**Background**

Biobanks store samples in racks of 96 capped tubes at -80 °C. Staff pick tubes by eye from a list, slowly and with mistakes, while the samples warm. A young company wants to sell a benchtop tube picker that raises the listed tubes, so that the operator can take them by hand. Its first units are promised to pilot laboratories, and little money can be tied up before sales. It plans 60 a year.

**Goals**

- Raise any chosen tubes, up to 16 at once, by at least 4 mm, and keep them up for 90 s.
- Give each of 16 tubes at least 0.4 N beyond its weight, to break light frost. The rack must stay in place.
- Be ready for the next pick within 15 s.
- Read the linear barcode on the rack's left end, and take the list from a PC by USB.
- Never drive a tube up while a hand can reach it. The operator must see the tubes throughout.
- Keep 30 ml of meltwater away from the electrics.

**Constraints**

- Rack: ANSI/SLAS footprint, 127.76 × 85.48 mm, 8 × 12 wells at 9 mm, each open below by 5.6 mm. Its skirt ends in a ledge 1.2 mm wide, 8.1 mm up.
- Tubes: 27 to 46 mm high with caps of 8.5 mm, up to 2.5 g.
- Supply: external adaptor, 12 V, 60 W.
- At most 340 mm wide and 290 mm deep, 210 mm high while lifting and 310 mm at any time; at most 7 kg.
- Any worn lifting part can be changed singly with hand tools.
- A mid-priced instrument, well below a robotic picker.
- The maker has a small workshop with mills, lathes, saws and printers. It buys sheet metal, castings, mouldings, finishing and circuit boards from local suppliers.

## Design

**Ninety-six lifts on a 9 mm grid**

The tubes only have to rise, since a hand does the rest. A gripper on a gantry is the obvious machine, but caps of 8.5 mm at 9 mm pitch leave 0.5 mm between them, too little for fingers. One pusher travelling under the rack avoids that, but something must then keep fifteen earlier tubes up. I give each well its own push solenoid and pin. Nothing travels sideways, and sixteen tubes rise together.

The solenoid I want has an 11 mm body, which doesn't fit a 9 mm grid. A body of 8.8 mm would. If force follows cross-section, it has 64% of the 0.88 N that I estimate for the larger one at the start of its stroke. Spring, wiper, plunger, pin and tube take about 0.18 N, so 0.38 N is left, already under the brief's 0.4 N with one coil working. I keep 11 mm and set the solenoids in two tiers of 48, like the squares of a chessboard. Neighbours in a tier are then 12.7 mm apart, with 1.7 mm between bodies. The lower tier's 3 mm pins pass the upper bodies with 9 - 5.5 - 1.5 = 2 mm to spare. The tiers are 55 mm apart, which puts the deck at 130 mm.

Pins are turned aluminium, 9.2 and 64.2 mm long, coated with PTFE and bonded to the push rods. The stroke is 6 mm. Resting tips lie 0.5 mm under the rack's seat, so frozen tubes never stand on them, and a tube rises 5.5 mm.

The long pins make alignment matter. Screws in plain 3.4 mm holes would let each plate shift by 0.2 mm. Instead, brass pillars carry 4.97 mm pilots that enter reamed 5 mm holes in the 3 mm tier plates. The guide plate sits on the uppermost pilots by slots that point at its middle, so it stays centred as it cools.

**A 350 W kick from a 60 W adaptor**

Each coil has 36 ohms. At 28 V it takes 0.78 A and 22 W, so sixteen take about 350 W. The adaptor can't give that, but the kick lasts only 100 ms. Two 22,000 µF capacitors at 30 V store ½ × 0.044 × 30² = 20 J. With sixteen coils their voltage falls to about 12 V by the end, but a free stroke should take only some 10 ms. Afterwards 7.6 V holds each coil at 1.6 W, 26 W for sixteen. Each coil has a thyristor that stays latched until its rail is cut, so the pins stay up when the operator opens the lid. The hold ends after two minutes.

Two identical driver boards lie behind the pin field, one per tier, out of the drips. The 192 coil leads run back through lanes in printed nylon combs, walled off from the pins, to twelve 16-way plugs.

**Frost pushes the rack up too**

If the tubes are frozen in, their pins lift the rack: 16 × 0.8 = 12.8 N at the start of the stroke, against at most 2.7 N of rack and tubes. The lid could hold the rack down, but it weighs about 4.5 N and would rise. I use two spring clips of hardened stainless steel, one behind the rack and one at its right end. They hook over the skirt's ledge and stand on studs in the guide plate, so the force returns to the plate stack. They also press the rack against the seat's left and front walls.

A polypropylene rack at -80 °C is about 0.75% smaller. The furthest well, 113 and 74 mm from those walls, moves by 0.85 and 0.56 mm, or 1.0 mm in all. A 3 mm pin in a 5.6 mm opening has 1.3 mm. The 0.3 mm left must take the tolerances of rack, pins and guides, which I have yet to add up.

**Water above ninety-six holes**

The guide plate is milled from aluminium, with the rack seat on top and a sump below it. The sump's floor falls 2 degrees each way to a gutter. Silicone sheets with 3.1 mm holes close round the pins. Neither silicone nor PTFE is wetted: 2 × 0.072 N/m × cos 100° over a gap of 0.05 mm holds back about 500 Pa, or 50 mm of water, where some 4 mm can stand. Two pipes lead the water through the base to a tray on the bench. Its hollow of 196.5 × 37 × 5.5 mm holds just under 40 ml.

**The lid**

A clear acrylic channel, 3 mm thick and open at its left and right ends, covers the rack and stops the tubes. Hinged at the case's rear edge, it would stand about 380 mm high when open. I put the hinge 70.5 mm behind the rack's middle, which brings the open lid to 278 mm over its knobs. It rests 5 degrees past upright on the heels of its lugs. The shaft runs in two acetal blocks.

Tube heights differ by 19 mm, so the lid slides by 18 mm on slots, clamped by two screws at the rear and two hand knobs at the front. Its underside then clears the raised caps by 4.3 mm for the shortest tubes and 3.3 mm for the tallest.

A tongue on the rear strip reaches a sealed microswitch through a slot in the deck. The switch lies in the gate drive of the transistor that releases the kick, so an open lid bars it whatever the processor does.

The shut lid alone would still let fingers in. Its two ends are 34 to 52 mm high, with the outermost caps 50 mm inside them, and a front leg left short leaves some 16 mm under the front strip. The push there starts at about 0.8 N a pin and grows along the stroke. So a clear screen of 3 mm acrylic, bent at its two front corners, stands round the lid on the deck, held by four aluminium blocks. Its ends are 55 mm high, level with the lid's top at the highest setting. Its front is a sill of 15 mm, which ends 2 mm under the knobs. The ends stand 42 mm from the rack, which leaves room for the fingers that lift it.

The barcode reader stands on the left wall. The rack's skirt shows only 5.3 mm above the deck, so the scan engine looks down at 8 degrees to meet its middle. It reads through the screen's left end, with the lid open or shut, and the same tilt throws that end's reflection some 12 mm below the lens.

**Case, assembly and service**

Sixty a year won't repay moulds or dies. The case is laser-cut and folded from 1.5 mm sheet, then powder coated. The solenoids alone weigh 96 × 17.6 g = 1.7 kg, so base and right wall are aluminium; the wrap, deck and rear panel are steel. Blocks and guide plate are milled, and pins, pillars and knobs turned. Solenoids, switch, scan engine, connectors and screws are bought.

The pins are bonded to their solenoids on the bench. The plate stack is then built from the bottom, with its leads plugged in while they are in full view. It hangs under the deck on four screws. Base and wrap come together, the deck is lowered in, its cables are plugged in, and the rear panel and right wall close the case. The right wall comes off to reach the boards. Each solenoid is held by one nut, so with the stack open it comes out singly.

**Check against the brief**

- Rise of 4 mm: met for free tubes, at 5.5 mm as drawn. In a frozen rack the clips give by about 1 mm, so that case is to be tested.
- Sixteen at once, for 90 s: the hold is set to two minutes. The holding force is an estimate, to be tested.
- 0.4 N against frost: I estimate 0.55 N each with sixteen coils and a weak bank; to be tested.
- Rack stays in place: to be tested with sixteen pins under a frozen rack.
- Next pick in 15 s: the bank should refill in about 10 s; to be tested.
- Barcode and USB: provided; reading through frost and through the screen is to be tested.
- No lift within reach of a hand: met for the kick, missed for the hold. The switch bars a kick while the lid is open. Round the shut lid the screen leaves 3 mm at the ends, at every lid height, and less than 4 mm over its sill, even with the front leg left short. But under the open lid the hold drives a raised pin up again if it is pushed down by up to 2.5 mm. The pins need sensors that cut the hold rail when one is pushed down.
- Tubes in view: met from above; the lid's painted front strip hides short ones from straight ahead.
- 30 ml of meltwater: the tray's volume meets it; the wipers are to be tested.
- Rack and tube sizes: met for the ledge height given, except that the pins' room in a cold rack isn't shown yet.
- 12 V, 60 W: met; I reckon on 3.8 A of the adaptor's 5 A while the bank refills.
- Size: met, 304 mm wide (limit 340) over reader and tray grip, about 260 mm deep (290) over knobs and rocker, 185 mm high (210) with the lid shut at its highest setting, and 285 mm (310) at most, as the lid swings open with its front leg left short.
- Mass: met, at about 6.2 kg of the 7 kg allowed.
- Single replacement: met for a solenoid with its bonded pin, as one unit. The stack must be opened, and the unit's two leads drawn out of a plug that eight solenoids share.
- Price: not costed; parts and workshop hours have to be added up and set against a robotic picker's price.

Some weak spots stay open. The lid height is set by hand, and short tubes fired under a lid set for tall ones can leave their wells. A height sensor that bars the kick must be added. A pin that is forced right down isn't sensed, which the pin sensors would also mend; shutting the lid again kicks it back up. A rack with another ledge height needs its own pair of clips.

design.py (build123d, millimetres) builds the pieces and their assembly, and ends with product, the parts list, where each made piece names the folder of its shop programs. Its other words: bodies: what moves as one, the first standing still; joins: how the copies of a body hold; joints: a tree, each at 0 in the pose drawn; after: joints that move first; holds_by: the pair that keeps a setting, or hand, or load; lifts_off: kept on by its weight, or free to be pulled out; stops: copies that meet at the end of a range; followers: pushed along until they touch; springs: their two ends; cables: drawn only; order: each copy with the way it comes from, and how far; show: about six seconds of the product at work; beside: lies by the product; yearly: how many are made in a year; spec: the ratings, loads, sizes and flows of such a product; drives: what moves each axis; tools: tool points with their payload. Part 1 of 3:

FILE: design.py
"""Benchtop tube picker: 96 solenoid pins lift chosen tubes out of a rack, under a hinged clear lid."""
import math

from build123d import *


# Case
CASE_W, CASE_D, CASE_H = 265, 250, 120
FOOT_H, FOOT_D, FOOT_TIP, FOOT_SEAT = 10, 15, 12.5, 2.8
FOOT_X, FOOT_Y = 118, 112
SHEET, BEND_R = 1.5, 1.5
RELIEF = 2  # width of the bend reliefs
EDGE_BREAK, THIN_BREAK = 0.3, 0.2  # on cut edges that a hand meets, in the walls and in sheet to 1 thick; left undrawn
DECK_Z = FOOT_H + CASE_H
PAN_W, PAN_D = CASE_W - 2 * SHEET, CASE_D - 2 * SHEET  # deck and base lie between the walls
DECK_FLANGE, BASE_FLANGE = 18, 19
SCREW_X, SCREW_Y = 85, 111
SCREW_LOW, SCREW_MID, SCREW_HIGH = 22, 71, 119.5
VENT_D, VENT_PITCH, VENT_COLUMNS, VENT_ROWS = 5, 10.6, 19, 8
RETURN_L, RETURN_PLAY = 8.5, 0.4  # a brake can't fold both walls on one blank: the wrap ends just round the right corner
WALL_HOLE = 5  # wide, since the case screws meet their nuts across bends
LAMP_X, LAMP_Z, LAMP_THREAD, LAMP_HOLE, LAMP_RIM, LAMP_L = -107, 107, 6, 6.2, 7.4, 8
TAB_H, TAB_L, PANEL_GAP = 70, 21, 0.2  # the rear panel and its side tabs
INLET_X, ROCKER_X, INLET_Z = 22, 58, 90
INLET_HOLE, INLET_FLATS, INLET_NUT, INLET_NUT_Z = 12.2, 11.2, 4.3, 2  # M12 barrel socket 5.5 x 2.5
ROCKER_CUT, ROCKER_TIP = (19.2, 13), 10
USB_CUT = (13.4, 12.2)  # USB type B
CLEAR = {2: 2.4, 3: 3.4, 4: 4.5}  # clearance holes
CLINCH = {3: 4.2, 4: 5.4}  # holes for clinch nuts and standoffs

# Rack seat: ANSI/SLAS 1 footprint, ANSI/SLAS 4 wells
RACK_L, RACK_W, RACK_Y = 127.76, 85.48, -59
PITCH, COLUMNS, ROWS = 9, 12, "ABCDEFGH"
RACK_H, RACK_SKIRT, RACK_STEP, RACK_R = 15.2, 8.1, 1.2, 2.5
TUBE_D, TUBE_H, TUBE_FOOT, CAP_D, CAP_H, CAP_THREAD = 7.4, 21.5, 2, 8.5, 6, 7
SEAT_L, SEAT_W, SEAT_DEPTH, SEAT_R, SEAT_LEAD = 128.5, 86.2, 1.3, 1.5, 0.8  # takes the standard's largest rack and sharpest corner
WINDOW_L, WINDOW_W, WINDOW_LEAD = 129.3, 87, 1  # the deck's bevel ends over the seat's, so a rack finds no ledge
SEAT_Z = DECK_Z - SHEET - SEAT_DEPTH
SEAT_SHIFT = ((SEAT_L - RACK_L) / 2, (SEAT_W - RACK_W) / 2)  # the seat's left and front walls set the rack over the pins
# Two spring clips, behind the rack and beyond its right end, press it against those walls and hook over its skirt's ledge,
# so that the pins can't lift it by its frozen tubes
CATCH_T, CATCH_R, CATCH_CORNER, CATCH_RELIEF = 0.8, 1.2, 1.5, 3
CATCH_OFF, CATCH_PITCH, CATCH_HOLE, CATCH_PASS = 5, 20, 3.2, 3.6  # the studs: from the skirt, apart, and their holes in clip and deck
CATCH_X, CATCH_Y, CATCH_STUD, CATCH_THREAD = 8, 28, 10, 3  # the feet's middles along the rack; a stud's length, and that in its nut
CATCH_FOOT, CATCH_TOE, CATCH_BACK = 28, 3.2, 4.6  # the foot's length; its free edge and the upright's inner face, from the studs
CATCH_LOW, CATCH_H, CATCH_STUB, CATCH_SHOULDER = 0.8, 9.5, 4, 12  # the arm's edges over the deck, its straight root, and its slope to the hook
CATCH_ANGLE, CATCH_FREE = 15, 2  # the arm's lean toward the rack, and how much further it is bent than it sits
HOOK_L, HOOK_PLAY, HOOK_LAND, HOOK_RAKE, HOOK_R = 7, 0.2, 1.1, 0.2, 0.5
FLARE_L, FLARE_W, FLARE_ANGLE, FLARE_RELIEF = 12, 3.8, 45, 1.2  # the rack's lead-in, by which a fingertip also draws the hook back
HOOK_Z = SEAT_Z + RACK_SKIRT + HOOK_PLAY - DECK_Z
FLARE_Z = HOOK_Z + HOOK_LAND
KINK_X = -CATCH_FOOT / 2 - CATCH_STUB
CATCH_ARM = (CATCH_BACK + CATCH_OFF + RACK_STEP - CATCH_R * (1 - math.cos(math.radians(CATCH_ANGLE)))) / math.sin(math.radians(CATCH_ANGLE))
# Meltwater falls on a wiper sheet that closes round every pin, runs down the sump's roof-shaped floor to a gutter at each end,
# and goes by two pipes through the base into a tray
SUMP_L, SUMP_W, SUMP_R, RIDGE_DEPTH, ROOF_L, ROOF_FALL = 120, 76.5, 3, 1, 55, 2  # the ridge's depth under the seat; each slope's length and degrees
WIPER_T, WIPER_HOLE, WIPER_PLAY = 0.5, 3.1, 0.2
DRAIN_D, DRAIN_BORE, DRAIN_SEAT, DRAIN_PASS, DRAIN_OUT, DRAIN_END = 6, 5, 6.1, 7, 10, 8
DRAIN_X = SUMP_L / 2
TRAY_L, TRAY_W, TRAY_H, TRAY_WALL, TRAY_R, TRAY_GRIP, TRAY_OUT = 210, 40, 7, 1.5, 7, 12, 4  # TRAY_OUT: its grip stands out under the right wall

# Pin stack: two tiers of 48 solenoids, set like the squares of a chessboard
POST_X, POST_Y = 67.5, 48
PLATE_L, PLATE_W, PLATE_R = 147, 108, 5
GUIDE_T, TIER_T, REST_T, PAD_T = 6, 3, 1.5, 1.5
PAD_L, PAD_W = 112, 76
PILLAR_L, PILLAR_AF, PILLAR_TAP, PILLAR_NECK_D, PILLAR_NECK_L = 36.5, 8, 10, 7, 5.5
PILOT_D, PILOT_BORE, PILOT_PASS, PILOT_LEAD, PILOT_FLOAT = 4.97, 5, 5.2, 0.3, 1  # the pillars' pilots line up both tiers and the guide plate
SPACER_L, SPACER_SOCKET, STUD_L, HEAD_PASS = 14, 5, 20, 8  # HEAD_PASS: holes in the base for the heads of the stack's screws
COIL_D, COIL_L, NOSE_L = 11, 30.5, 5.84
NOSE_D, NOSE_PITCH, NOSE_HOLE, NOSE_NUT = 7.94, 0.794, 8, (9.53, 2.4)  # 5/16-32 UNEF
PLUNGER_D, PLUNGER_L, ROD_D, ROD_OUT, STROKE = 4, 30, 1.6, 7.5, 6
CLIP_D, CLIP_T, CLIP_UP, CUSHION_D, CUSHION_T = 7, 0.6, 1, 3.4, 0.5  # the E-ring on the plunger's tail, and the washer on the pole
SPRING_D, SPRING_WIRE = 4.7, 0.18
PIN_D, PIN_EDGE, PIN_BORE, PIN_SOCKET, PIN_LEAD = 3, 0.5, 1.65, 6.5, 0.3  # the rod's end stops on the socket's flat floor; a raised short pin still fills its wiper
TIP_GAP = 0.5  # the resting tips lie so far under the seat, so that a rack of frozen tubes never stands on them
GUIDE_HOLE, GUIDE_LEAD, PIN_PASS = 6, 0.3, 4  # the solenoid guides the pin; the wide holes leave the wiper's lips free to follow it
COMB_T, COMB_HOLE, COMB_PLAY, COMB_FIELD, COMB_BAR, COMB_FLOOR, LANE_W = 5.2, 4.2, 0.3, (116, 82), 3, 1.5, 3
LEAD_D, LEAD_FIRST, DRIP_LOOP = 0.9, 2.75, 4  # AWG 28; the lowest layer's height over the coils
GUIDE_Z = DECK_Z - SHEET - GUIDE_T
RIDGE = GUIDE_T - SEAT_DEPTH - RIDGE_DEPTH  # over the guide plate's underside
GUIDE_FLOOR = RIDGE - ROOF_L * math.tan(math.radians(ROOF_FALL))  # under the gutters
PILOT_L = GUIDE_T  # the uppermost pilots reach the deck
TIER_STEP = PILLAR_L + TIER_T + SPACER_L + REST_T
TIER_Z = [GUIDE_Z - PILLAR_L - tier * TIER_STEP for tier in (0, 1)]  # top faces, upper tier first
REST_Z = [z - TIER_T - SPACER_L - REST_T for z in TIER_Z]  # undersides
PLUNGER_END = -TIER_T - SPACER_L + PAD_T  # at rest on its pad, from the tier's top face
SPRING_Z = PLUNGER_END + CLIP_UP + CLIP_T
SPRING_L = -NOSE_L - SPRING_Z
PIN_Z = COIL_L + ROD_OUT - PIN_SOCKET  # the pin's lower end, from the tier's top face
TIP_Z, TUBE_STROKE = SEAT_Z - TIP_GAP, STROKE - TIP_GAP
PIN_L = [TIP_Z - z - PIN_Z for z in TIER_Z]
DRAIN_L = GUIDE_Z + GUIDE_FLOOR - DRAIN_END
RAISED = ("A2", "A3", "E6", "F9")

# Boards
PCB_T, PCB_HOLE, PCB_R = 1.6, 3.2, 2
DRIVER_W, DRIVER_D, DRIVER_Y, DRIVER_POST = 160, 78, 0, 20
DRIVER_HOLES = [(-74, 5), (0, 5), (74, 5), (-74, 73.5), (74, 73.5)]
BANKS, BANK_Y = (-55, -35, -15, 15, 35, 55), 10  # one 16-way socket for each two columns of pins
DRIVER_POWER, DRIVER_DATA = (73.5, 21), (74, 61)
DRIVER_CORNERS = [(-DRIVER_W / 2, 0), (DRIVER_W / 2, 0), (DRIVER_W / 2, DRIVER_D), (-DRIVER_W / 2, DRIVER_D)]
CONTROL_X, CONTROL_D, CONTROL_Y, CONTROL_POST = (-110, 125), 41, 101.5, 25
WING_X, WING_Y = 83, -71  # the controller reaches forward beside the drivers, and carries the kick's capacitors there
CONTROL_CORNERS = [(CONTROL_X[0], -CONTROL_D / 2), (WING_X, -CONTROL_D / 2), (WING_X, WING_Y), (CONTROL_X[1], WING_Y),
                   (CONTROL_X[1], CONTROL_D / 2), (CONTROL_X[0], CONTROL_D / 2)]
CONTROL_HOLES = [(-105, 12.5), (-105, -15.5), (-50, 12.5), (-29, -15.5), (43.5, -15.5), (88, 12.5), (120, -26), (88, -66), (120, -66)]
CANS, CAN_D, CAN_H, CAN_PITCH, CAN_HOLE = [(104, -8), (104, -44)], 35, 45, 10, 2  # snap-in capacitors
CONTROL_PORTS = {"lamp": (-95, -15), "switch": (-86, -15), "reader": (-75, -15), "data 0": (-58, -15), "data 1": (-41, -15),
                 "power 0": (53, -14), "power 1": (65, -14), "supply": (-19, -14)}
USB_X, USB_Y, USB_BODY = -80, 14.7, (12, 16.4, 11)
CONTROL_Z = FOOT_H + CONTROL_POST + PCB_T  # top faces
DRIVER_Z = [z + DRIVER_POST + PCB_T for z in REST_Z]
PH, VH = (2, 4.5, 6, 8), (3.96, 8.5, 9.4, 16.5)  # JST series: pitch, depth, socket height, mated height
PIN_ROW, VH_HOLE, USB_HOLE, USB_LEGS = 0.55, 1.7, 2.3, -2.05  # the sockets' thick legs, from the middle of their bodies
PHD_BODY, PHD_FRONT, PHD_PLUG = (18, 9.6, 5), 8.05, 2.5  # JST PHD, 16 ways, side entry

# Lid, laid out shut and level about its hinge
HINGE_Y, HINGE_Z, LID_OPEN = 11.5, 138, 95
LID_L, LID_SPAN, LID_TOP, LID_T, LID_R = 207, 115, 38, 3, 3  # LID_TOP: the web's outer face, from the hinge
STRIP_W, STRIP_T, STRIP_R = 37, 3, 1
BACKING_W, BACKING_T, BACKING_HOLE = 29.5, 1, 4.3
STRIP_OFF, EDGE_DROP = 8, 7  # the rear strip's outer face and lower edge, from the hinge
CLAMP_X, CLAMP_UP = 83.5, 23.5
# Height setting, down and up, for capped tubes 27 to 46 high: the web is set 3 to 4 over the raised caps. Right down, a 0.5 ml tube
# can rise 9.3
LID_DROP, LID_RISE, SLOT_W, NECK = 9, 9, 4.8, 4
KNOB_D, KNOB_H, KNOB_TAP, KNOB_EDGE = 15, 12, 8.8, 0.5
GUARD_L, GUARD_W, GUARD_LIP, GUARD_T = 124, 34, 6.3, 0.8
BLOCK_X, BLOCK_W, BLOCK_D, BLOCK_R = 49, 16, 13, 5.5
BLOCK_BORE, BLOCK_SCREW, BLOCK_SCREW_Y, BLOCK_TAP = 6, 12, 3.2, 8
SHAFT_D, JOURNAL_D, JOURNAL_L, SHAFT_PLAY, SHAFT_EDGE = 5, 4.94, 7, 0.15, 0.5
FLAT_L, FLAT_DEPTH, BORE_LEAD = 6, 0.5, 0.3
LUG_X, LUG_W, LUG_NOSE, LUG_BACK, LUG_TOP, LUG_HEEL, LUG_R = 40, 8, 6, 5, 24, 8, 3
LUG_SCREWS, LUG_TAP = (8, 18), 7.5
SINK = {2: 4, 3: 6.8}  # countersinks
LID_DEPTH = LID_TOP + EDGE_DROP - LID_DROP
LID_TRAVEL = LID_DROP + LID_RISE
SLOT_UP = CLAMP_UP - LID_TRAVEL / 2  # the slots' middle, from the flange's edge
# Slots in the rear and front flanges, between the centres of their ends: a square neck stops short of a round end
LID_SLOTS = ((1, LID_TRAVEL + NECK - SLOT_W), (-1, LID_TRAVEL + NECK - math.sqrt(SLOT_W ** 2 - NECK ** 2)))
LUG_FACE = STRIP_OFF - GUARD_T
HINGE_UP = HINGE_Z - DECK_Z
LEG_DROP = HINGE_UP - EDGE_DROP  # the front strip reaches so much lower, and stands on the deck with the lid level
SHAFT_L = 2 * (BLOCK_X + BLOCK_BORE - SHAFT_PLAY)
LID_FRONT = STRIP_OFF + STRIP_T + LID_SPAN  # the front strip's inner face, from the hinge

# Screen round the shut lid: it closes both ends at every lid height, and the front under a leg that is set short
SCREEN_PLAY, SILL_PLAY, SILL_H, SILL_CORNER = 3, 1.5, 15, 1.5  # the sill ends 2 under the knobs
SCREEN_BLOCK, SCREEN_BLOCK_H, SCREEN_BLOCK_Y, SCREEN_SCREW_Z = 10, 16, (16, 116), 11.5  # the blocks keep out of the reader's view
SCREEN_W = LID_L + 2 * (SCREEN_PLAY + LID_T)
SCREEN_Y = HINGE_Y - LID_FRONT - STRIP_T - SILL_PLAY - LID_T  # the sill's front face
SCREEN_D = HINGE_Y - STRIP_OFF - SCREEN_Y
SCREEN_H = HINGE_UP + LID_TOP + LID_RISE

# Lid switch: a sealed V3 microswitch under the deck. A tongue on the rear strip reaches its plunger through a slot too narrow for a finger
SWITCH_SCREWS = [(-86, 7.5), (-86, -10)]
SWITCH_X, BUTTON_Y = -70, 1.1  # the plunger's place
TONGUE_W, TONGUE_L, TONGUE_R = 3, 4, 0.5
TONGUE_SLOT, TONGUE_WINDOW, TONGUE_ROOM = (-2.4, 4.1), (-1.4, 4.1), 4.4  # from y to y in the deck and in the gasket, and across
SWITCH_L, SWITCH_H, SWITCH_T, SWITCH_HOLE, SWITCH_PITCH = 27.8, 15.9, 10.3, 3.1, (22.2, 10.3)
BUTTON_AT, BUTTON_D, BUTTON_L, BUTTON_OUT = 9.1, 3.2, 6, 2.8  # from the case's middle; over its top
BUTTON_TRIP, BUTTON_PAST, BUTTON_TRAVEL = 1.2, 0.35, 2.2  # it trips 2 degrees before the lid is shut; with the guard on the deck it has 0.5 left
TAG_L, TAG_W, TAG_T, TAG_COMMON, TAG_ROWS = 8, 4.8, 0.5, 4, (4.5, -1.5)
GASKET_T, GASKET_L = 4, 11  # squeezed to 2.75
BRACKET_T, BRACKET_R, BRACKET_W, BRACKET_DROP, BRACKET_Y = 1, 1, 17, 21, (-16, 27)
SWITCH_SLOT = (1, CLEAR[3])
SWITCH_Y = BUTTON_Y + BUTTON_AT
SWITCH_Z = HINGE_Z - EDGE_DROP - TONGUE_L + BUTTON_TRIP + BUTTON_PAST - BUTTON_OUT - SWITCH_H / 2
SWITCH_HOLES = [(i * SWITCH_PITCH[0] / 2, -i * SWITCH_PITCH[1] / 2) for i in (-1, 1)]  # from the case's middle: forward, and up
GASKET_Z = (SWITCH_Z + SWITCH_H / 2 + DECK_Z - SHEET - GASKET_T) / 2  # drawn free, in the middle of its gap
BRACKET_X = SWITCH_X - SWITCH_T / 2  # the face that carries the switch

# Barcode reader; its pieces are laid out about the middle of the face toward the case
READER_T, READER_L, READER_H = 17, 65, 46
READER_X, READER_Y, READER_Z = -150.5, -43.5, 137
SKIN_T, SKIN_R, READER_RIM, SEAM_Z, SEAM = 1.5, 1.5, 1, -12.7, 0.3
SKIN_SCREW_X, SKIN_SCREW_Z, SKIN_TAP = (-12, -4), 3.8, 5.5
FRAME_IN = SKIN_T + 0.2  # the frame's ends leave room for the skins' bends and two coats of powder
ENGINE_Y, ENGINE_Z, ENGINE_BODY, ENGINE_EARS = -7, 8.5, (11, 21.5, 11.5), 29
ENGINE_TILT = 8  # it looks down on the middle of the rack's skirt, 2.6 above the deck, and out of the glare of label and window
PANE, LEDGE, WELL = (1.5, 42, 20), (5.5, 36, 15), (9.8, 24, 13)  # pockets: depth (the well's from the ledge), length, height
POCKET_R, DUCT_W, DUCT_DEPTH, ENGINE_TAP = 3, 6, 13, 6
MOUNT_Y, MOUNT_Z, MOUNT_TAP, MOUNT_PASS = 20, -17, 8, 8
GROMMET_HOLE, GROMMET_D, GROMMET_BORE, GROMMET_LIP = 5, 8, 3, 1.5
ANGLE_H, ANGLE_T = 18, 3
ANGLE_W = -READER_X - CASE_W / 2
PACKER_L, PACKER_H = 59, 15
NOTCH_UP = READER_Z + MOUNT_Z - DECK_Z + DECK_FLANGE

C, LO, HI = Align.CENTER, Align.MIN, Align.MAX
UP, DOWN, LEFT, RIGHT, FRONT, BACK = (0, 0, 1), (0, 0, -1), (-1, 0, 0), (1, 0, 0), (0, -1, 0), (0, 1, 0)

# Wells A1 to H12: name, x and y from the rack's middle, tier (0 upper, 1 lower)
WELLS = [(f"{row}{i + 1}", (i - (COLUMNS - 1) / 2) * PITCH, ((len(ROWS) - 1) / 2 - j) * PITCH, (i + j) % 2) for j, row in enumerate(ROWS) for i in range(COLUMNS)]
GRID = [[(x, y) for _, x, y, t in WELLS if t == tier] for tier in (0, 1)]
POSTS = [(i * POST_X, j * POST_Y) for i in (-1, 1) for j in (-1, 1)]
DRAINS = [(-DRAIN_X, 0), (DRAIN_X, 0)]
CATCH_FEET = [Location((CATCH_X, RACK_W / 2 + CATCH_OFF)), Location((RACK_L / 2 + CATCH_OFF, CATCH_Y), -90)]  # from the rack's middle: rear, side
CATCH_STUDS = [tuple((foot * Pos(i * CATCH_PITCH / 2, 0)).position)[:2] for foot in CATCH_FEET for i in (-1, 1)]
FEET = [(i * FOOT_X, j * FOOT_Y) for i in (-1, 1) for j in (-1, 1)]
BLOCK_SCREWS = [(i * (BLOCK_X + BLOCK_SCREW), HINGE_Y + j * BLOCK_SCREW_Y) for i in (-1, 1) for j in (-1, 1)]
SCREEN_BLOCKS = [(i, y) for i in (-1, 1) for y in SCREEN_BLOCK_Y]  # the side, and the place behind the sill's front face
BLOCK_SCREWS += [(i * (SCREEN_W + SCREEN_BLOCK) / 2, SCREEN_Y + y) for i, y in SCREEN_BLOCKS]
LUG_HOLES = [(i * LUG_X, EDGE_DROP + z) for i in (-1, 1) for z in LUG_SCREWS]
MOUNTS = (-MOUNT_Y, MOUNT_Y)
ENGINE_SEAT = Location((-LEDGE[0], ENGINE_Y, ENGINE_Z), (0, ENGINE_TILT, 0)) * Plane.YZ.location  # in the reader's frame; z is the line of sight
# Holes for the reader's two screws and its cable, in the wall and in bracket and spacer: place, diameter
WALL_MOUNTS, ANGLE_MOUNTS = (((-MOUNT_Y, CLEAR[3]), (0, cord), (MOUNT_Y, CLEAR[3])) for cord in (GROMMET_HOLE, GROMMET_D + 0.5))
# Case screws: the piece that holds the nut, the place on the outer wall, and the way that the head faces
CASE_SCREWS = [(pan, (x, way[1] * CASE_D / 2, z), way) for pan, z in (("Base", SCREW_LOW), ("Deck", SCREW_HIGH)) for way in (FRONT, BACK) for x in (-SCREW_X, SCREW_X)]
CASE_SCREWS += [(pan, (way[0] * CASE_W / 2, y, z), way) for way in (LEFT, RIGHT)
                for pan, z, ys in (("Base", SCREW_LOW, (-SCREW_Y, 0, SCREW_Y)), ("Deck", SCREW_HIGH, (-SCREW_Y, SCREW_Y)), ("Rear panel", SCREW_MID, (SCREW_Y,))) for y in ys]


def facing(point, way, back=0):
    """A place whose z points along way, set back from the point."""
    return Plane(Vector(point) - Vector(way) * back, z_dir=way).location


def channel(width, leg, wall, radius):
    """The section of a folded channel: its back lies on the x axis and its legs rise along y."""
    with BuildSketch() as section:
        with Locations((0, leg)):
            RectangleRounded(width, 2 * leg, radius + wall)
            RectangleRounded(width - 2 * wall, 2 * (leg - wall), radius, mode=Mode.SUBTRACT)
        Rectangle(width, leg, align=(C, LO), mode=Mode.INTERSECT)
    return section.sketch


def pan(flange, way):
    """A pan with four flanges that point up (1) or down (-1) from its outer face on z = 0."""
    flat_x, flat_y = PAN_W / 2 - SHEET - BEND_R, PAN_D / 2 - SHEET - BEND_R
    with BuildPart() as folded:
        extrude(Plane(origin=(0, 0, 0), x_dir=RIGHT, z_dir=(0, -way, 0)) * channel(PAN_W, flange, SHEET, BEND_R), flat_y, both=True)
        extrude(Plane(origin=(0, 0, 0), x_dir=BACK, z_dir=(way, 0, 0)) * channel(PAN_D, flange, SHEET, BEND_R), flat_x, both=True)
        with GridLocations(2 * flat_x, 2 * flat_y, 2, 2):
            Cylinder(RELIEF / 2, 4 * SHEET, mode=Mode.SUBTRACT)
    return folded.part


def wall_holes(z0, owner=None):
    """The places of the case screws, for a piece whose origin lies at the height z0."""
    return [facing((x, y, z - z0), way) for piece, (x, y, z), way in CASE_SCREWS if owner in (None, piece)]


# ---- Case

def vents():
    with BuildSketch() as field:
        with Locations((0, CASE_H / 2)), GridLocations(VENT_PITCH, VENT_PITCH, VENT_COLUMNS, VENT_ROWS):
            Circle(VENT_D / 2)
    return field.sketch


def make_wrap():
    """The front and the left wall in one."""
    with BuildPart() as wrap:
        extrude(Pos(RETURN_PLAY / 2, -CASE_D / 2) * channel(CASE_W + RETURN_PLAY, CASE_D, SHEET, BEND_R), CASE_H, dir=UP)
        with Locations((CASE_W / 2, RETURN_L - CASE_D / 2)):
            Box(4 * SHEET, CASE_D, CASE_H, align=(C, LO, LO), mode=Mode.SUBTRACT)
        extrude(Plane.YZ * vents(), CASE_W, dir=LEFT, mode=Mode.SUBTRACT)
        with Locations(*wall_holes(FOOT_H)):
            Hole(WALL_HOLE / 2, SHEET)
        with Locations(facing((LAMP_X, -CASE_D / 2, LAMP_Z - FOOT_H), FRONT)):
            Hole(LAMP_HOLE / 2, SHEET)
        for y, d in WALL_MOUNTS:
            with Locations(facing((-CASE_W / 2, READER_Y + y, READER_Z + MOUNT_Z - FOOT_H), LEFT)):
                Hole(d / 2, SHEET)
    return wrap.part


def right_wall_outline():
    with BuildSketch() as outline:
        with Locations((CASE_D / 2, 0)):
            Rectangle(CASE_D - RETURN_L - PANEL_GAP, CASE_H, align=(HI, LO))
        add(vents(), mode=Mode.SUBTRACT)
        with Locations(*[(y, z - FOOT_H) for _, (_, y, z), way in CASE_SCREWS if way == RIGHT]):
            Circle(WALL_HOLE / 2, mode=Mode.SUBTRACT)
    return outline.sketch


def make_right_wall():  # it comes off to reach the boards
    with BuildPart() as wall:
        extrude(right_wall_outline(), SHEET, dir=UP)
    return wall.part


def make_base():
    with BuildPart() as base:
        add(pan(BASE_FLANGE, 1))
        with Locations(*wall_holes(FOOT_H, "Base")):
            Hole(CLINCH[4] / 2, 3 * SHEET)
        with Locations(*FEET, *[(x, CONTROL_Y + y) for x, y in CONTROL_HOLES]):
            Hole(CLINCH[3] / 2)
        for d, spots in ((DRAIN_OUT, DRAINS), (HEAD_PASS, POSTS)):
            with Locations((0, RACK_Y)), Locations(*spots):
                Hole(d / 2)
    return base.part


def tongue_way(front, rear):
    with BuildSketch() as way:
        with Locations((0, front)):
            RectangleRounded(TONGUE_ROOM, rear - front, TONGUE_R, align=(C, LO))
    return way.sketch


def deck_openings():
    with BuildSketch() as openings:
        with Locations((0, RACK_Y)):
            with Locations(SEAT_SHIFT):
                RectangleRounded(WINDOW_L, WINDOW_W, SEAT_R)
            with Locations(*POSTS):
                Circle(CLEAR[3] / 2)
            with Locations(*CATCH_STUDS):
                Circle(CATCH_PASS / 2)
        with Locations(*BLOCK_SCREWS, *SWITCH_SCREWS):
            Circle(CLEAR[3] / 2)
        with Locations((SWITCH_X, 0)):
            add(tongue_way(*TONGUE_SLOT))
    return openings.sketch


def make_deck():
    with BuildPart() as deck:
        add(pan(DECK_FLANGE, -1))
        with Locations(*wall_holes(DECK_Z, "Deck")):
            Hole(CLINCH[4] / 2, 3 * SHEET)
        extrude(deck_openings(), SHEET, dir=DOWN, mode=Mode.SUBTRACT)
        chamfer(deck.faces().sort_by(Axis.Z)[-1].inner_wires().sort_by(SortBy.LENGTH)[-1].edges(), WINDOW_LEAD)
        with BuildSketch(Plane.YZ.offset(-PAN_W / 2)):  # notches that pass the reader's screws and cable
            with Locations(*[(READER_Y + y, -DECK_FLANGE) for y in (0, *MOUNTS)]):
                SlotCenterToCenter(2 * NOTCH_UP, MOUNT_PASS, rotation=90)
        extrude(amount=SHEET, mode=Mode.SUBTRACT)
    return deck.part


def make_rear_panel():
    """Its origin is the middle of its outer face."""
    with BuildPart() as panel:
        Box(PAN_W - 2 * PANEL_GAP, SHEET, CASE_H, align=(C, HI, C))
        with Locations((-PAN_W / 2, 0), (PAN_W / 2, 0)):
            Box(2 * (SHEET + BEND_R + RELIEF / 2), 2 * SHEET, TAB_H + 2 * RELIEF, mode=Mode.SUBTRACT)
        extrude(Rot(0, 0, 180) * channel(PAN_W, TAB_L, SHEET, BEND_R), TAB_H / 2, both=True)
        with Locations(*[facing((i * PAN_W / 2, SCREW_Y - CASE_D / 2, SCREW_MID - FOOT_H - CASE_H / 2), RIGHT) for i in (-1, 1)]):
            Hole(CLINCH[4] / 2, 2 * SHEET)
        with BuildSketch(Plane.XZ):
            add(rear_openings())
        extrude(amount=SHEET, mode=Mode.SUBTRACT)
    return panel.part


def rear_openings():
    mid = FOOT_H + CASE_H / 2
    with BuildSketch() as openings:
        with Locations((INLET_X, INLET_Z - mid)):
            Circle(INLET_HOLE / 2)
            Rectangle(INLET_HOLE + 1, INLET_FLATS, mode=Mode.INTERSECT)
        with Locations((ROCKER_X, INLET_Z - mid)):
            Rectangle(*ROCKER_CUT)
        with Locations((USB_X, CONTROL_Z + USB_BODY[2] / 2 - mid)):
            RectangleRounded(*USB_CUT, 1)
        with Locations(*[(x, z - mid) for x in (-SCREW_X, SCREW_X) for z in (SCREW_LOW, SCREW_HIGH)]):
            Circle(WALL_HOLE / 2)
    return openings.sketch


# ---- Pin stack

def pilot_slots():
    """They point at the plate's middle, so it stays centred on its pilots as it shrinks."""
    with BuildSketch() as slots:
        with Locations(*[Location((x, y), math.degrees(math.atan2(y, x))) for x, y in POSTS]):
            SlotCenterToCenter(PILOT_FLOAT, PILOT_BORE)
    return slots.sketch


def make_guide_plate():
    seat = Plane.XY.offset(GUIDE_T - SEAT_DEPTH)
    with BuildPart() as plate:
        with BuildSketch():
            RectangleRounded(PLATE_L, PLATE_W, PLATE_R)
            add(pilot_slots(), mode=Mode.SUBTRACT)
        extrude(amount=GUIDE_T)
        chamfer([edge for slot in plate.faces().sort_by(Axis.Z)[0].inner_wires() for edge in slot.edges()], PILOT_LEAD)
        with BuildSketch(seat):
            with Locations(SEAT_SHIFT):
                RectangleRounded(SEAT_L, SEAT_W, SEAT_R)
        extrude(amount=SEAT_DEPTH, mode=Mode.SUBTRACT)
        chamfer(plate.faces().sort_by(Axis.Z)[-1].inner_wires().sort_by(SortBy.LENGTH)[-1].edges(), SEAT_LEAD)
        with BuildSketch(seat):  # the sump, down to its gutters
            RectangleRounded(SUMP_L, SUMP_W, SUMP_R)
        extrude(amount=GUIDE_FLOOR - seat.origin.Z, mode=Mode.SUBTRACT)
        with BuildSketch(Plane.XZ):  # the roof between them
            Polygon((-ROOF_L, GUIDE_FLOOR), (ROOF_L, GUIDE_FLOOR), (0, RIDGE), align=None)
        extrude(amount=SUMP_W / 2, both=True)
        with Locations(Rot(180, 0, 0)), GridLocations(PITCH, PITCH, COLUMNS, len(ROWS)):
            CounterSinkHole(GUIDE_HOLE / 2, GUIDE_HOLE / 2 + GUIDE_LEAD, GUIDE_T, 90)
        with Locations(*[facing((x, y, 0), DOWN) for x, y in DRAINS]):
            Hole(DRAIN_BORE / 2)
            CounterSinkHole(DRAIN_SEAT / 2, DRAIN_SEAT / 2 + PILOT_LEAD, GUIDE_FLOOR, 90)
        with Locations(*[(x, y, GUIDE_T) for x, y in CATCH_STUDS]):
            CounterSinkHole(1.5, CLEAR[3] / 2, GUIDE_T, 90)
    return plate.part


def wiper_outline():
    with BuildSketch() as outline:
        with Locations((WIPER_PLAY, 0)):
            RectangleRounded(ROOF_L - WIPER_PLAY, SUMP_W - 2 * WIPER_PLAY, 0.5, align=(LO, C))
        with Locations(*[(x / math.cos(math.radians(ROOF_FALL)), y) for _, x, y, _ in WELLS if x > 0]):
            Circle(WIPER_HOLE / 2, mode=Mode.SUBTRACT)
    return outline.sketch


def make_wiper():
    """One for each slope, with its origin on the ridge. Neither the silicone nor the pins' PTFE is wetted, so the 0.05 between them
    holds back 50 mm of water, where 4 can stand. A pin that lies 0.1 against its lip drags by 0.03 N, a quarter of what returns it."""
    with BuildPart() as wiper:
        extrude(wiper_outline(), WIPER_T, dir=UP)
    return wiper.part


def make_drain_pipe():
    """Bonded home against the end wall of its gutter; the six plates and combs that it passes keep it upright."""
    return make_sleeve(DRAIN_BORE, DRAIN_D, DRAIN_L)


def tray_hollow():
    with BuildSketch() as hollow:
        with Locations(((TRAY_WALL - TRAY_GRIP) / 2, 0)):
            RectangleRounded(TRAY_L - TRAY_GRIP - TRAY_WALL, TRAY_W - 2 * TRAY_WALL, TRAY_R - TRAY_WALL)
    return hollow.sketch


def make_drip_tray():
    """It stands on the bench under both pipes, holds 39 ml, and is drawn out to the right."""
    with BuildPart() as tray:
        with BuildSketch():
            RectangleRounded(TRAY_L, TRAY_W, TRAY_R)
        extrude(amount=TRAY_H)
        extrude(Pos(0, 0, TRAY_WALL) * tray_hollow(), TRAY_H, dir=UP, mode=Mode.SUBTRACT)
    return tray.part


def pilot_bores(side):
    """Where the pillars' pilots enter a tier plate, from above (1) or below (-1)."""
    return [facing((x, y, side * TIER_T / 2), (0, 0, side)) for x, y in POSTS]


def make_tier_plate():
    """Turned over, the same plate takes the other 48 solenoids."""
    with BuildPart() as plate:
        with BuildSketch():
            RectangleRounded(PLATE_L, PLATE_W, PLATE_R)
            for d, spots in ((NOSE_HOLE, GRID[0]), (PIN_PASS, GRID[1]), (DRAIN_PASS, DRAINS)):
                with Locations(*spots):
                    Circle(d / 2, mode=Mode.SUBTRACT)
        extrude(amount=TIER_T / 2, both=True)
        with Locations(*pilot_bores(1), *pilot_bores(-1)):
            CounterSinkHole(PILOT_BORE / 2, PILOT_BORE / 2 + PILOT_LEAD, TIER_T, 90)
    return plate.part


def rest_plate_outline(tier):
    """The upper plate passes the long pins and the pillars' pilots; the lower one has close holes for the stack's screws."""
    front = DRIVER_Y - RACK_Y
    own = [(CLEAR[3], POSTS)] if tier else [(PILOT_PASS, POSTS), (PIN_PASS, GRID[1])]
    with BuildSketch() as outline:
        with Locations((0, -PLATE_W / 2)):
            RectangleRounded(DRIVER_W, PLATE_W / 2 + front + DRIVER_D, PLATE_R, align=(C, LO))
        for d, spots in (*own, (DRAIN_PASS, DRAINS), (CLINCH[3], [(x, front + y) for x, y in DRIVER_HOLES])):
            with Locations(*spots):
                Circle(d / 2, mode=Mode.SUBTRACT)
    return outline.sketch


def rest_plate(tier):
    """It catches the plungers, and its rear half carries a driver board."""
    with BuildPart() as plate:
        extrude(rest_plate_outline(tier), REST_T, dir=UP)
    return plate.part


def make_rest_plate():
    return rest_plate(0)


def make_lower_rest_plate():
    return rest_plate(1)


def make_lead_comb():
    """It lies over a tier's coils: each column's eight leads run back in a lane of their own, walled off from the pins."""
    long, wide = COMB_FIELD
    with BuildPart() as comb:
        with BuildSketch() as outline:
            Rectangle(PLATE_L, PLATE_W)
            with Locations((0, -wide), (0, wide)):
                Rectangle(long, wide, mode=Mode.SUBTRACT)
            fillet(outline.vertices(), PLATE_R)
            for d, spots in ((COMB_HOLE, GRID[0] + GRID[1]), (PILLAR_NECK_D + COMB_PLAY, POSTS), (DRAIN_PASS, DRAINS)):
                with Locations(*spots):
                    Circle(d / 2, mode=Mode.SUBTRACT)
        extrude(amount=COMB_T)
        with Locations((PITCH / 2, 0)), GridLocations(PITCH, 0, COLUMNS, 1):
            Box(LANE_W, wide - 2 * COMB_BAR, COMB_T, align=(C, C, LO), mode=Mode.SUBTRACT)
            with Locations((0, 0, COMB_FLOOR)):  # the leads leave over the rear bar
                Box(LANE_W, wide / 2 + COMB_BAR, COMB_T, align=(C, LO, LO), mode=Mode.SUBTRACT)
    return comb.part


def make_rest_pad():
    with BuildPart() as pad:
        with BuildSketch():
            RectangleRounded(PAD_L, PAD_W, PLATE_R)
            with Locations(*GRID[1]):
                Circle(PIN_PASS / 2 + 0.25, mode=Mode.SUBTRACT)
        extrude(amount=PAD_T / 2, both=True)
    return pad.part


def make_pillar():
    """It stands on z = 0; the lead comb lies round its neck."""
    with BuildPart() as pillar:
        with Locations((0, 0, PILLAR_L / 2)):
            Cylinder(PILOT_D / 2, PILLAR_L + 2 * PILOT_L)
        chamfer(pillar.edges().filter_by(GeomType.CIRCLE), PILOT_LEAD)
        Cylinder(PILLAR_NECK_D / 2, PILLAR_L, align=(C, C, LO))
        extrude(hexagon(PILLAR_AF), PILLAR_L - PILLAR_NECK_L, dir=UP)
        with Locations(facing((0, 0, -PILOT_L), DOWN), facing((0, 0, PILLAR_L + PILOT_L), UP)):
            CounterSinkHole(1.5, 1.7, PILLAR_TAP, 90)
    return pillar.part


def make_spacer():
    """A pillar's pilot enters each end; tapped between them, it is the nut that holds the rest plate while the stack is built."""
    with BuildPart() as spacer:
        extrude(hexagon(PILLAR_AF), SPACER_L, dir=UP)
        Hole(1.5)
        with Locations(facing((0, 0, 0), DOWN), facing((0, 0, SPACER_L), UP)):
            CounterSinkHole(PILOT_BORE / 2, PILOT_BORE / 2 + PILOT_LEAD, SPACER_SOCKET, 90)
    return spacer.part


def make_lower_spacer():
    """Its lower end is plain, and backs the rest plate right over the screw's head."""
    with BuildPart() as spacer:
        extrude(hexagon(PILLAR_AF), SPACER_L, dir=UP)
        with Locations(facing((0, 0, 0), DOWN)):
            CounterSinkHole(1.5, CLEAR[3] / 2, SPACER_L, 90)
        with Locations(facing((0, 0, SPACER_L), UP)):
            CounterSinkHole(PILOT_BORE / 2, PILOT_BORE / 2 + PILOT_LEAD, SPACER_SOCKET, 90)
    return spacer.part


def lift_pin(length):
    with BuildPart() as pin:
        Cylinder(PIN_D / 2, length, align=(C, C, LO))
        fillet(pin.edges().sort_by(Axis.Z)[-1], PIN_EDGE)  # spares the code on the tube's bottom
        with Locations(facing((0, 0, 0), DOWN)):
            CounterSinkHole(PIN_BORE / 2, PIN_BORE / 2 + PIN_LEAD, PIN_SOCKET, 90)
    return pin.part


def make_short_pin():
    return lift_pin(PIN_L[0])


def make_long_pin():
    return lift_pin(PIN_L[1])


def make_solenoid():
    """Its shoulder seats on z = 0. Body, nose, nut, rod and winding are the catalogue's; it is ordered potted, with its leads at the end,
    a light return spring, and a urethane washer that ends the stroke clear of the pole, so that no remanence holds the plunger."""
    with BuildPart() as coil:
        Cylinder(COIL_D / 2, COIL_L, align=(C, C, LO))
        chamfer(coil.edges().sort_by(Axis.Z)[-1], 0.5)
        Cylinder(NOSE_D / 2, NOSE_L, align=(C, C, HI))
        with Locations((0, 0, PLUNGER_END)):
            Cylinder(PLUNGER_D / 2 + 0.05, PLUNGER_L + STROKE + CUSHION_T, align=(C, C, LO), mode=Mode.SUBTRACT)
        with Locations((0, 0, PLUNGER_END + PLUNGER_L + STROKE)):
            Cylinder(CUSHION_D / 2, CUSHION_T, align=(C, C, LO))
        Hole(ROD_D / 2 + 0.05)
    return coil.part


def make_plunger():
    """Its tail is cut off behind the E-ring, to an overall length within 0.1."""
    with BuildPart() as plunger:
        with Locations((0, 0, PLUNGER_END)):
            Cylinder(PLUNGER_D / 2, PLUNGER_L, align=(C, C, LO))
        with Locations((0, 0, SPRING_Z)):
            Cylinder(CLIP_D / 2, CLIP_T, align=(C, C, HI))
        Cylinder(ROD_D / 2, COIL_L + ROD_OUT, align=(C, C, LO))
    return plunger.part


def make_return_spring(pressed=0):
    """Between nose and E-ring. Seven active coils, 14 long when free: 0.085 N at rest, 0.17 N with the pin up."""
    return make_sleeve(SPRING_D - 2 * SPRING_WIRE, SPRING_D, SPRING_L - pressed)


# ---- Rack clips

def catch_foot():
    """From its free edge to its bend, about the middle between the studs."""
    with BuildSketch() as foot:
        with Locations((0, -CATCH_TOE)):
            Rectangle(CATCH_FOOT, CATCH_TOE + CATCH_BACK - CATCH_R, align=(C, LO))
        fillet(foot.vertices().group_by(Axis.Y)[0], CATCH_CORNER)
        with GridLocations(CATCH_PITCH, 0, 2, 1):
            Circle(CATCH_HOLE / 2, mode=Mode.SUBTRACT)
    return foot.sketch


def catch_upright():
    """It rises from the foot's bend, and runs on past a relief to the arm's root; y is the height over the deck."""
    end, top_of_bend = CATCH_FOOT / 2, CATCH_R + CATCH_T
    with BuildSketch() as upright:
        Polygon((KINK_X, CATCH_LOW), (-end - CATCH_RELIEF, CATCH_LOW), (-end - CATCH_RELIEF, top_of_bend), (end, top_of_bend),
                (end, CATCH_H), (KINK_X, CATCH_H), align=None)
        fillet(upright.vertices().sort_by_distance((end, CATCH_H, 0))[0], CATCH_CORNER)
        with Locations((-end - CATCH_RELIEF / 2, top_of_bend)):
            Circle(CATCH_RELIEF / 2, mode=Mode.SUBTRACT)
    return upright.sketch


def catch_arm():
    """From its tip back to its root. The notch under the tip is the hook; it is raked to bear at its tip, so no push from below opens it."""
    neck = FLARE_L + FLARE_RELIEF
    with BuildSketch() as arm:
        Polygon((0, HOOK_Z), (HOOK_L, HOOK_Z + HOOK_RAKE), (HOOK_L, CATCH_LOW), (CATCH_ARM, CATCH_LOW), (CATCH_ARM, CATCH_H),
                (neck + CATCH_SHOULDER, CATCH_H), (neck, FLARE_Z), (0, FLARE_Z), align=None)
        fillet(arm.vertices().filter_by_position(Axis.X, HOOK_L, HOOK_L), HOOK_R)
        with Locations((neck - FLARE_RELIEF / 2, FLARE_Z)):
            Circle(FLARE_RELIEF / 2, mode=Mode.SUBTRACT)
    return arm.sketch


def catch_flare():
    with BuildSketch() as flare:
        Rectangle(FLARE_L, FLARE_W, align=(LO, LO))
        fillet(flare.vertices().group_by(Axis.Y)[-1], CATCH_CORNER)
    return flare.sketch


def make_rear_rack_clip():
    """Its foot lies on z = 0, the rack is toward -y and the hook toward -x. The sprung arm follows a rack that the cold has shrunk.
    The rack is pressed down past both flares until the hooks snap in; with the side clip drawn back, its front lifts and it slides out of the rear one."""
    upright = Plane.XZ.offset(-CATCH_BACK)
    kink = Axis((KINK_X, CATCH_BACK - CATCH_R, 0), UP)
    arm = Plane(Pos(kink.position) * Rot(0, 0, CATCH_ANGLE) * Pos(-CATCH_ARM, CATCH_R) * Plane.XZ.location)
    fold = arm.location * Pos(0, FLARE_Z, -CATCH_T - CATCH_R)
    with BuildPart() as clip:
        extrude(catch_foot(), CATCH_T, dir=UP)
        revolve(clip.faces().sort_by(Axis.Y)[-1], Axis((0, CATCH_BACK - CATCH_R, CATCH_R + CATCH_T), RIGHT), 90)
        extrude(upright * catch_upright(), CATCH_T, dir=BACK)
        revolve(clip.faces().sort_by(Axis.X)[0], kink, CATCH_ANGLE)
        extrude(arm * catch_arm(), CATCH_T, dir=-arm.z_dir)
        with BuildSketch(Plane(fold * Rot(-90, 0, 0))):
            with Locations((0, -CATCH_R)):
                Rectangle(FLARE_L, CATCH_T, align=(LO, HI))
        revolve(axis=Axis(fold.position, -arm.x_dir), revolution_arc=FLARE_ANGLE)
        with BuildSketch(Plane(fold * Rot(-FLARE_ANGLE, 0, 0) * Pos(0, 0, CATCH_R))):
            add(catch_flare())
        extrude(amount=CATCH_T)
    return clip.part


def make_side_rack_clip():
    """The same blank, bent to the other hand."""
    with BuildPart() as clip:
        add(make_rear_rack_clip())
        mirror(about=Plane.YZ, mode=Mode.REPLACE)
    return clip.part


# ---- Boards and their plugs

def bare_board(corners, holes, power_sockets):
    with BuildPart() as board:
        with BuildSketch() as outline:
            Polygon(*corners, align=None)
            fillet(outline.vertices(), PCB_R)
            with Locations(*holes):
                Circle(PCB_HOLE / 2, mode=Mode.SUBTRACT)
            with Locations(*power_sockets), Locations((0, PIN_ROW)), GridLocations(VH[0], 0, 2, 1):
                Circle(VH_HOLE / 2, mode=Mode.SUBTRACT)
        extrude(amount=PCB_T)
    return board.part


def make_driver_board():
    return bare_board(DRIVER_CORNERS, DRIVER_HOLES, [Location(DRIVER_POWER, 90)])


def make_controller_board():
    with BuildPart() as board:
        add(bare_board(CONTROL_CORNERS, CONTROL_HOLES, [CONTROL_PORTS[port] for port in ("supply", "power 0", "power 1")]))
        with Locations((USB_X, USB_Y + USB_LEGS)), GridLocations(USB_BODY[0], 0, 2, 1):
            Hole(USB_HOLE / 2)
        with Locations(*CANS), GridLocations(CAN_PITCH, 0, 2, 1):
            Hole(CAN_HOLE / 2)
    return board.part


def make_kick_capacitor():
    with BuildPart() as can:
        Cylinder(CAN_D / 2, CAN_H, align=(C, C, LO))
        fillet(can.edges().filter_by(GeomType.CIRCLE), 1)
        with GridLocations(CAN_PITCH, 0, 2, 1):
            Box(0.8, 1.5, 4, align=(C, C, HI))
    return can.part


def make_socket(series, ways):
    pitch, depth, high, _ = series
    with BuildPart() as socket:
        Box(pitch * (ways - 1) + 3.9, depth, high, align=(C, C, LO))
        with Locations((0, 0, 1.5)):
            Box(pitch * (ways - 1) + 2.7, depth - 1.2, high, align=(C, C, LO), mode=Mode.SUBTRACT)
            with Locations((0, depth / 2)):
                Box(1.4, 2, high, align=(C, C, LO), mode=Mode.SUBTRACT)  # keyway
    return socket.part


def make_plug(series, ways):
    pitch, depth, high, mated = series
    with BuildPart() as plug:
        with Locations((0, 0, 1.5)):
            Box(pitch * (ways - 1) + 2.7, depth - 1.2, mated - 1.5, align=(C, C, LO))
            Box(1.2, depth / 2, mated - 1.5, align=(C, LO, LO))  # key
        with Locations((0, 0, mated)):
            Box(pitch * (ways - 1) + 3.9, depth, 1, align=(C, C, HI))  # grip
    return plug.part

def make_coil_socket():
    wide, deep, high = PHD_BODY
    with BuildPart() as socket:
        with Locations((0, -PHD_FRONT)):
            Box(wide, deep, high, align=(C, LO, LO))
        with Locations((0, -PHD_FRONT, high / 2)):
            Box(wide - 1.2, 5, high - 1.2, align=(C, LO, C), mode=Mode.SUBTRACT)
            Box(2.2, 5, high, align=(C, LO, LO), mode=Mode.SUBTRACT)  # keyway
    return socket.part


def make_coil_plug():
    wide, _, high = PHD_BODY
    with BuildPart() as plug:
        with Locations((0, -PHD_FRONT - PHD_PLUG, high / 2)):
            Box(wide - 1.2, 5 + PHD_PLUG, high - 1.2, align=(C, LO, C))
            Box(2, 5 + PHD_PLUG, high / 2, align=(C, LO, LO))  # key
            Box(wide, 1, high - 0.4, align=(C, LO, C))  # grip
    return plug.part


def make_usb_socket():
    wide, deep, high = USB_BODY
    with BuildPart() as socket:
        Box(wide, deep, high, align=(C, C, LO))
        with BuildSketch(Plane.XZ.offset(-deep / 2)) as mouth:
            with Locations((0, high / 2)):
                Rectangle(8.45, 7.8)
                chamfer(mouth.vertices().group_by(Axis.Y)[-1], 1.4)
                Rectangle(5.6, 3.2, mode=Mode.SUBTRACT)
        extrude(amount=8.9, mode=Mode.SUBTRACT)
    return socket.part


# ---- Lid

def make_lid():
    """Its origin is the middle of the web's outer face; the flanges hang down."""
    with BuildPart() as lid:
        extrude(Plane(origin=(0, 0, 0), x_dir=BACK, z_dir=LEFT) * channel(LID_SPAN, LID_DEPTH, LID_T, LID_R), LID_L / 2, both=True)
        for side, run in LID_SLOTS:
            with BuildSketch(Plane.XZ.offset(-side * LID_SPAN / 2)):
                with Locations(*[(x, SLOT_UP - LID_DEPTH) for x in (-CLAMP_X, CLAMP_X)]):
                    SlotCenterToCenter(run, SLOT_W, rotation=90)
            extrude(amount=side * LID_T, mode=Mode.SUBTRACT)
    return lid.part


def strip_outline(lower=0):
    with BuildSketch() as outline:
        with Locations((0, -lower)):
            RectangleRounded(LID_L, STRIP_W, STRIP_R, align=(C, LO))
        with Locations((-CLAMP_X, CLAMP_UP), (CLAMP_X, CLAMP_UP)):
            Circle(CLEAR[4] / 2, mode=Mode.SUBTRACT)
    return outline.sketch


def make_front_strip():
    with BuildPart() as strip:
        extrude(strip_outline(LEG_DROP), STRIP_T, dir=UP)
    return strip.part


def make_backing_strip():
    """Inside each flange, it spreads the clamps' load over the acrylic; its square holes keep the knobs' bolts from turning."""
    with BuildPart() as strip:
        with BuildSketch():
            RectangleRounded(LID_L, BACKING_W, STRIP_R, align=(C, LO))
            with Locations((-CLAMP_X, CLAMP_UP), (CLAMP_X, CLAMP_UP)):
                Rectangle(BACKING_HOLE, BACKING_HOLE, mode=Mode.SUBTRACT)
        extrude(amount=BACKING_T)
    return strip.part


def rear_strip_outline():
    with BuildSketch() as outline:
        add(strip_outline())
        Rectangle(GUARD_L + 2, 2 * GUARD_T, mode=Mode.SUBTRACT)  # room for the guard's bend
        with Locations((SWITCH_X, 0)):  # the tongue that works the lid switch
            RectangleRounded(TONGUE_W, 2 * TONGUE_L, TONGUE_R)
    return outline.sketch


def make_rear_strip():
    with BuildPart() as strip:
        extrude(rear_strip_outline(), STRIP_T, dir=UP)
        with Locations(*[(x, y, STRIP_T) for x, y in LUG_HOLES]):
            CounterSinkHole(CLEAR[3] / 2, SINK[3] / 2, STRIP_T, 90)
    return strip.part


def make_edge_guard():
    """It wraps the rear strip's edge. If the front leg is set short, its lip lands on the deck under a degree past level, and spares the switch."""
    with BuildPart() as guard:
        with BuildSketch(Plane.YZ) as section:
            with Locations((-GUARD_T, -GUARD_T)):
                Rectangle(GUARD_W, GUARD_T, align=(LO, LO))
                Rectangle(GUARD_T, GUARD_LIP, align=(LO, LO))
            fillet(section.vertices().sort_by_distance((-GUARD_T, -GUARD_T, 0))[0], 2 * GUARD_T)
            fillet(section.vertices().sort_by_distance((0, 0, 0))[0], GUARD_T)
        extrude(amount=GUARD_L / 2, both=True)
        with Locations(*LUG_HOLES):
            Hole(CLEAR[3] / 2)
    return guard.part


def make_knob():
    with BuildPart() as knob:
        Cylinder(KNOB_D / 2, KNOB_H, align=(C, C, LO))
        chamfer(knob.edges().filter_by(GeomType.CIRCLE), KNOB_EDGE)
        with Locations(facing((0, 0, 0), DOWN)):
            CounterSinkHole(2, 2.3, KNOB_TAP, 90)
    return knob.part


def screen_side():
    """Seen from the right; the high ends start behind the bends."""
    bend = LID_R + LID_T
    start = bend + SILL_CORNER
    with BuildSketch() as side:
        Polygon((0, 0), (SCREEN_D, 0), (SCREEN_D, SCREEN_H), (start, SCREEN_H), (start, SILL_H), (0, SILL_H), align=None)
        fillet(side.vertices().group_by(Axis.Y)[-1], bend)
        fillet(side.vertices().sort_by_distance((start, SILL_H, 0))[0], SILL_CORNER)
    return side.sketch


def make_lid_screen():
    """It stands on z = 0, with the sill's front face on y = 0."""
    with BuildPart() as screen:
        extrude(channel(SCREEN_W, SCREEN_D, LID_T, LID_R), SCREEN_H, dir=UP)
        extrude(Plane.YZ.offset(-SCREEN_W) * screen_side(), 2 * SCREEN_W, dir=RIGHT, mode=Mode.INTERSECT)
        with Locations(*[facing((i * SCREEN_W / 2, y, SCREEN_SCREW_Z), (i, 0, 0)) for i, y in SCREEN_BLOCKS]):
            Hole(CLEAR[3] / 2, LID_T)
    return screen.part


def make_screen_block():
    """It stands on z = 0, and the screen lies against its -x face."""
    with BuildPart() as block:
        Box(SCREEN_BLOCK, SCREEN_BLOCK, SCREEN_BLOCK_H, align=(LO, C, LO))
        chamfer(block.faces().sort_by(Axis.Z)[-1].edges(), KNOB_EDGE)
        with Locations(facing((SCREEN_BLOCK / 2, 0, 0), DOWN), facing((0, 0, SCREEN_SCREW_Z), LEFT)):
            Hole(1.5, BLOCK_TAP)
    return block.part


def lug_outline():
    """About the hinge, with the strip's face at -x. The heel's face lies flat on the deck when the lid is open."""
    lean = math.radians(LID_OPEN - 90)
    heel = [((HINGE_UP - z * math.sin(lean)) / math.cos(lean), z) for z in (LUG_TOP - LUG_HEEL, LUG_TOP)]
    with BuildSketch() as outline:
        Polygon((-LUG_FACE, -LUG_NOSE), (LUG_BACK, -LUG_NOSE), (LUG_BACK, LUG_HEEL), *heel, (-LUG_FACE, LUG_TOP), align=None)
        fillet(outline.vertices().sort_by_distance((LUG_BACK, -LUG_NOSE, 0))[0], LUG_R)
        fillet(outline.vertices().sort_by_distance((LUG_BACK, LUG_HEEL, 0))[0], 2 * LUG_R)
    return outline.sketch


def lug_threads():
    """Two for the strip's screws, and one for the set screw."""
    return [*(facing((-LUG_FACE, y, 0), LEFT) for y in LUG_SCREWS), facing((0, -LUG_NOSE, 0), FRONT)]


def make_hinge_lug():
    with BuildPart() as lug:
        extrude(lug_outline(), LUG_W / 2, both=True)
        with Locations(facing((0, 0, LUG_W / 2), UP), facing((0, 0, -LUG_W / 2), DOWN)):
            CounterSinkHole(SHAFT_D / 2, SHAFT_D / 2 + BORE_LEAD, LUG_W, 90)
        with Locations(*lug_threads()[:-1]):
            Hole(1.5, LUG_TAP)
        with Locations(lug_threads()[-1]):
            Hole(1.5, LUG_NOSE)
    return lug.part


def block_outline():
    with BuildSketch() as outline:
        with Locations((0, -HINGE_UP)):
            Rectangle(BLOCK_D, HINGE_UP + BLOCK_D / 2, align=(C, LO))
        fillet(outline.vertices().group_by(Axis.Y)[-1], BLOCK_R)
    return outline.sketch


def block_threads():
    return [facing((x, -HINGE_UP, -BLOCK_SCREW), FRONT) for x in (-BLOCK_SCREW_Y, BLOCK_SCREW_Y)]


def make_hinge_block():
    """The shaft's end runs in its blind bore, which opens on z = 0; it stands on its -y face."""
    with BuildPart() as block:
        extrude(block_outline(), BLOCK_W, dir=DOWN)
        CounterSinkHole(SHAFT_D / 2, SHAFT_D / 2 + BORE_LEAD, BLOCK_BORE, 90)
        with Locations(*block_threads()):
            Hole(1.5, BLOCK_TAP)
    return block.part


def make_hinge_shaft():
    with BuildPart() as shaft:
        Cylinder(JOURNAL_D / 2, SHAFT_L)
        chamfer(shaft.edges().filter_by(GeomType.CIRCLE), SHAFT_EDGE)
        Cylinder(SHAFT_D / 2, SHAFT_L - 2 * JOURNAL_L)
        with Locations(*[(0, FLAT_DEPTH - SHAFT_D / 2, z) for z in (-LUG_X, LUG_X)]):  # flats for the set screws
            Box(SHAFT_D, SHAFT_D, FLAT_L, align=(C, HI, C), mode=Mode.SUBTRACT)
    return shaft.part


def make_switch_bracket():
    """Its top face lies on z = 0, under the deck. The switch swings about its upper screw, and a slot for the lower one sets where it trips."""
    front, rear = BRACKET_Y
    upper, lower = ((SWITCH_Y - y, SWITCH_Z + z - DECK_Z + SHEET) for y, z in SWITCH_HOLES)
    with BuildPart() as bracket:
        with BuildSketch(Plane.XZ.offset(-rear)) as section:
            with Locations((BRACKET_X, 0)):
                Rectangle(BRACKET_T, BRACKET_DROP, align=(HI, HI))
                Rectangle(BRACKET_W, BRACKET_T, align=(HI, HI))
            fillet(section.vertices().sort_by_distance((BRACKET_X, 0, 0))[0], BRACKET_R + BRACKET_T)
            fillet(section.vertices().sort_by_distance((BRACKET_X - BRACKET_T, -BRACKET_T, 0))[0], BRACKET_R)
        extrude(amount=rear - front)
        with Locations(*SWITCH_SCREWS):
            Hole(CLINCH[3] / 2, BRACKET_T)
        with BuildSketch(Plane.YZ.offset(BRACKET_X)):
            with Locations(upper):
                Circle(CLEAR[3] / 2)
            with Locations(lower):
                SlotCenterToCenter(*SWITCH_SLOT, rotation=90)
        extrude(amount=-BRACKET_T, mode=Mode.SUBTRACT)
    return bracket.part


def gasket_outline():
    with BuildSketch() as outline:
        with Locations((0, sum(TONGUE_WINDOW) / 2)):
            RectangleRounded(SWITCH_T, GASKET_L, TONGUE_R)
        add(tongue_way(*TONGUE_WINDOW), mode=Mode.SUBTRACT)
    return outline.sketch


def make_switch_gasket():
    """Closed-cell foam between the switch's sealed top and the deck: what runs into the tongue's slot gets no further."""
    with BuildPart() as gasket:
        extrude(gasket_outline(), GASKET_T, dir=UP)
    return gasket.part


# ---- Barcode reader

def duct_outline():  # the cable's way down from the engine
    with BuildSketch() as outline:
        with Locations((0, (ENGINE_Z + MOUNT_Z) / 2)):
            SlotCenterToCenter(ENGINE_Z - MOUNT_Z, DUCT_W, rotation=90)
    return outline.sketch


def make_reader_frame():
    with BuildPart() as frame:
        with BuildSketch(Plane.YZ):
            RectangleRounded(READER_L - 2 * FRAME_IN, READER_H - 2 * SKIN_T, SKIN_R)
        extrude(amount=-READER_T)
        with BuildSketch(Plane.YZ.offset(-READER_T)):
            RectangleRounded(READER_L, READER_H, SKIN_R + SKIN_T)
        extrude(amount=READER_RIM)
        with BuildSketch(Plane.YZ):
            with Locations((ENGINE_Y, ENGINE_Z)):
                RectangleRounded(*PANE[1:], POCKET_R)
        extrude(amount=-PANE[0], mode=Mode.SUBTRACT)
        for (depth, long, high), way in ((LEDGE, 1), (WELL, -1)):
            with BuildSketch(Plane(ENGINE_SEAT)):
                RectangleRounded(long, high, POCKET_R)
            extrude(amount=way * depth, mode=Mode.SUBTRACT)
        extrude(Plane.YZ * duct_outline(), DUCT_DEPTH, dir=LEFT, mode=Mode.SUBTRACT)
        with Locations(*[facing((0, y, MOUNT_Z), RIGHT) for y in MOUNTS]):
            Hole(1.5, MOUNT_TAP)
        with Locations(ENGINE_SEAT), GridLocations(ENGINE_EARS, 0, 2, 1):
            Hole(1, ENGINE_TAP)
        with Locations(*skin_screws(1, FRAME_IN), *skin_screws(-1, FRAME_IN)):
            Hole(1, SKIN_TAP)
    return frame.part


def skin_screws(side, back=0):
    """The four screws above (1) or below (-1) the seam."""
    return [facing((x, way[1] * READER_L / 2, SEAM_Z + side * SKIN_SCREW_Z), way, back) for way in (FRONT, BACK) for x in SKIN_SCREW_X]


def skin_leg(side):
    return READER_H / 2 - side * SEAM_Z - SEAM / 2
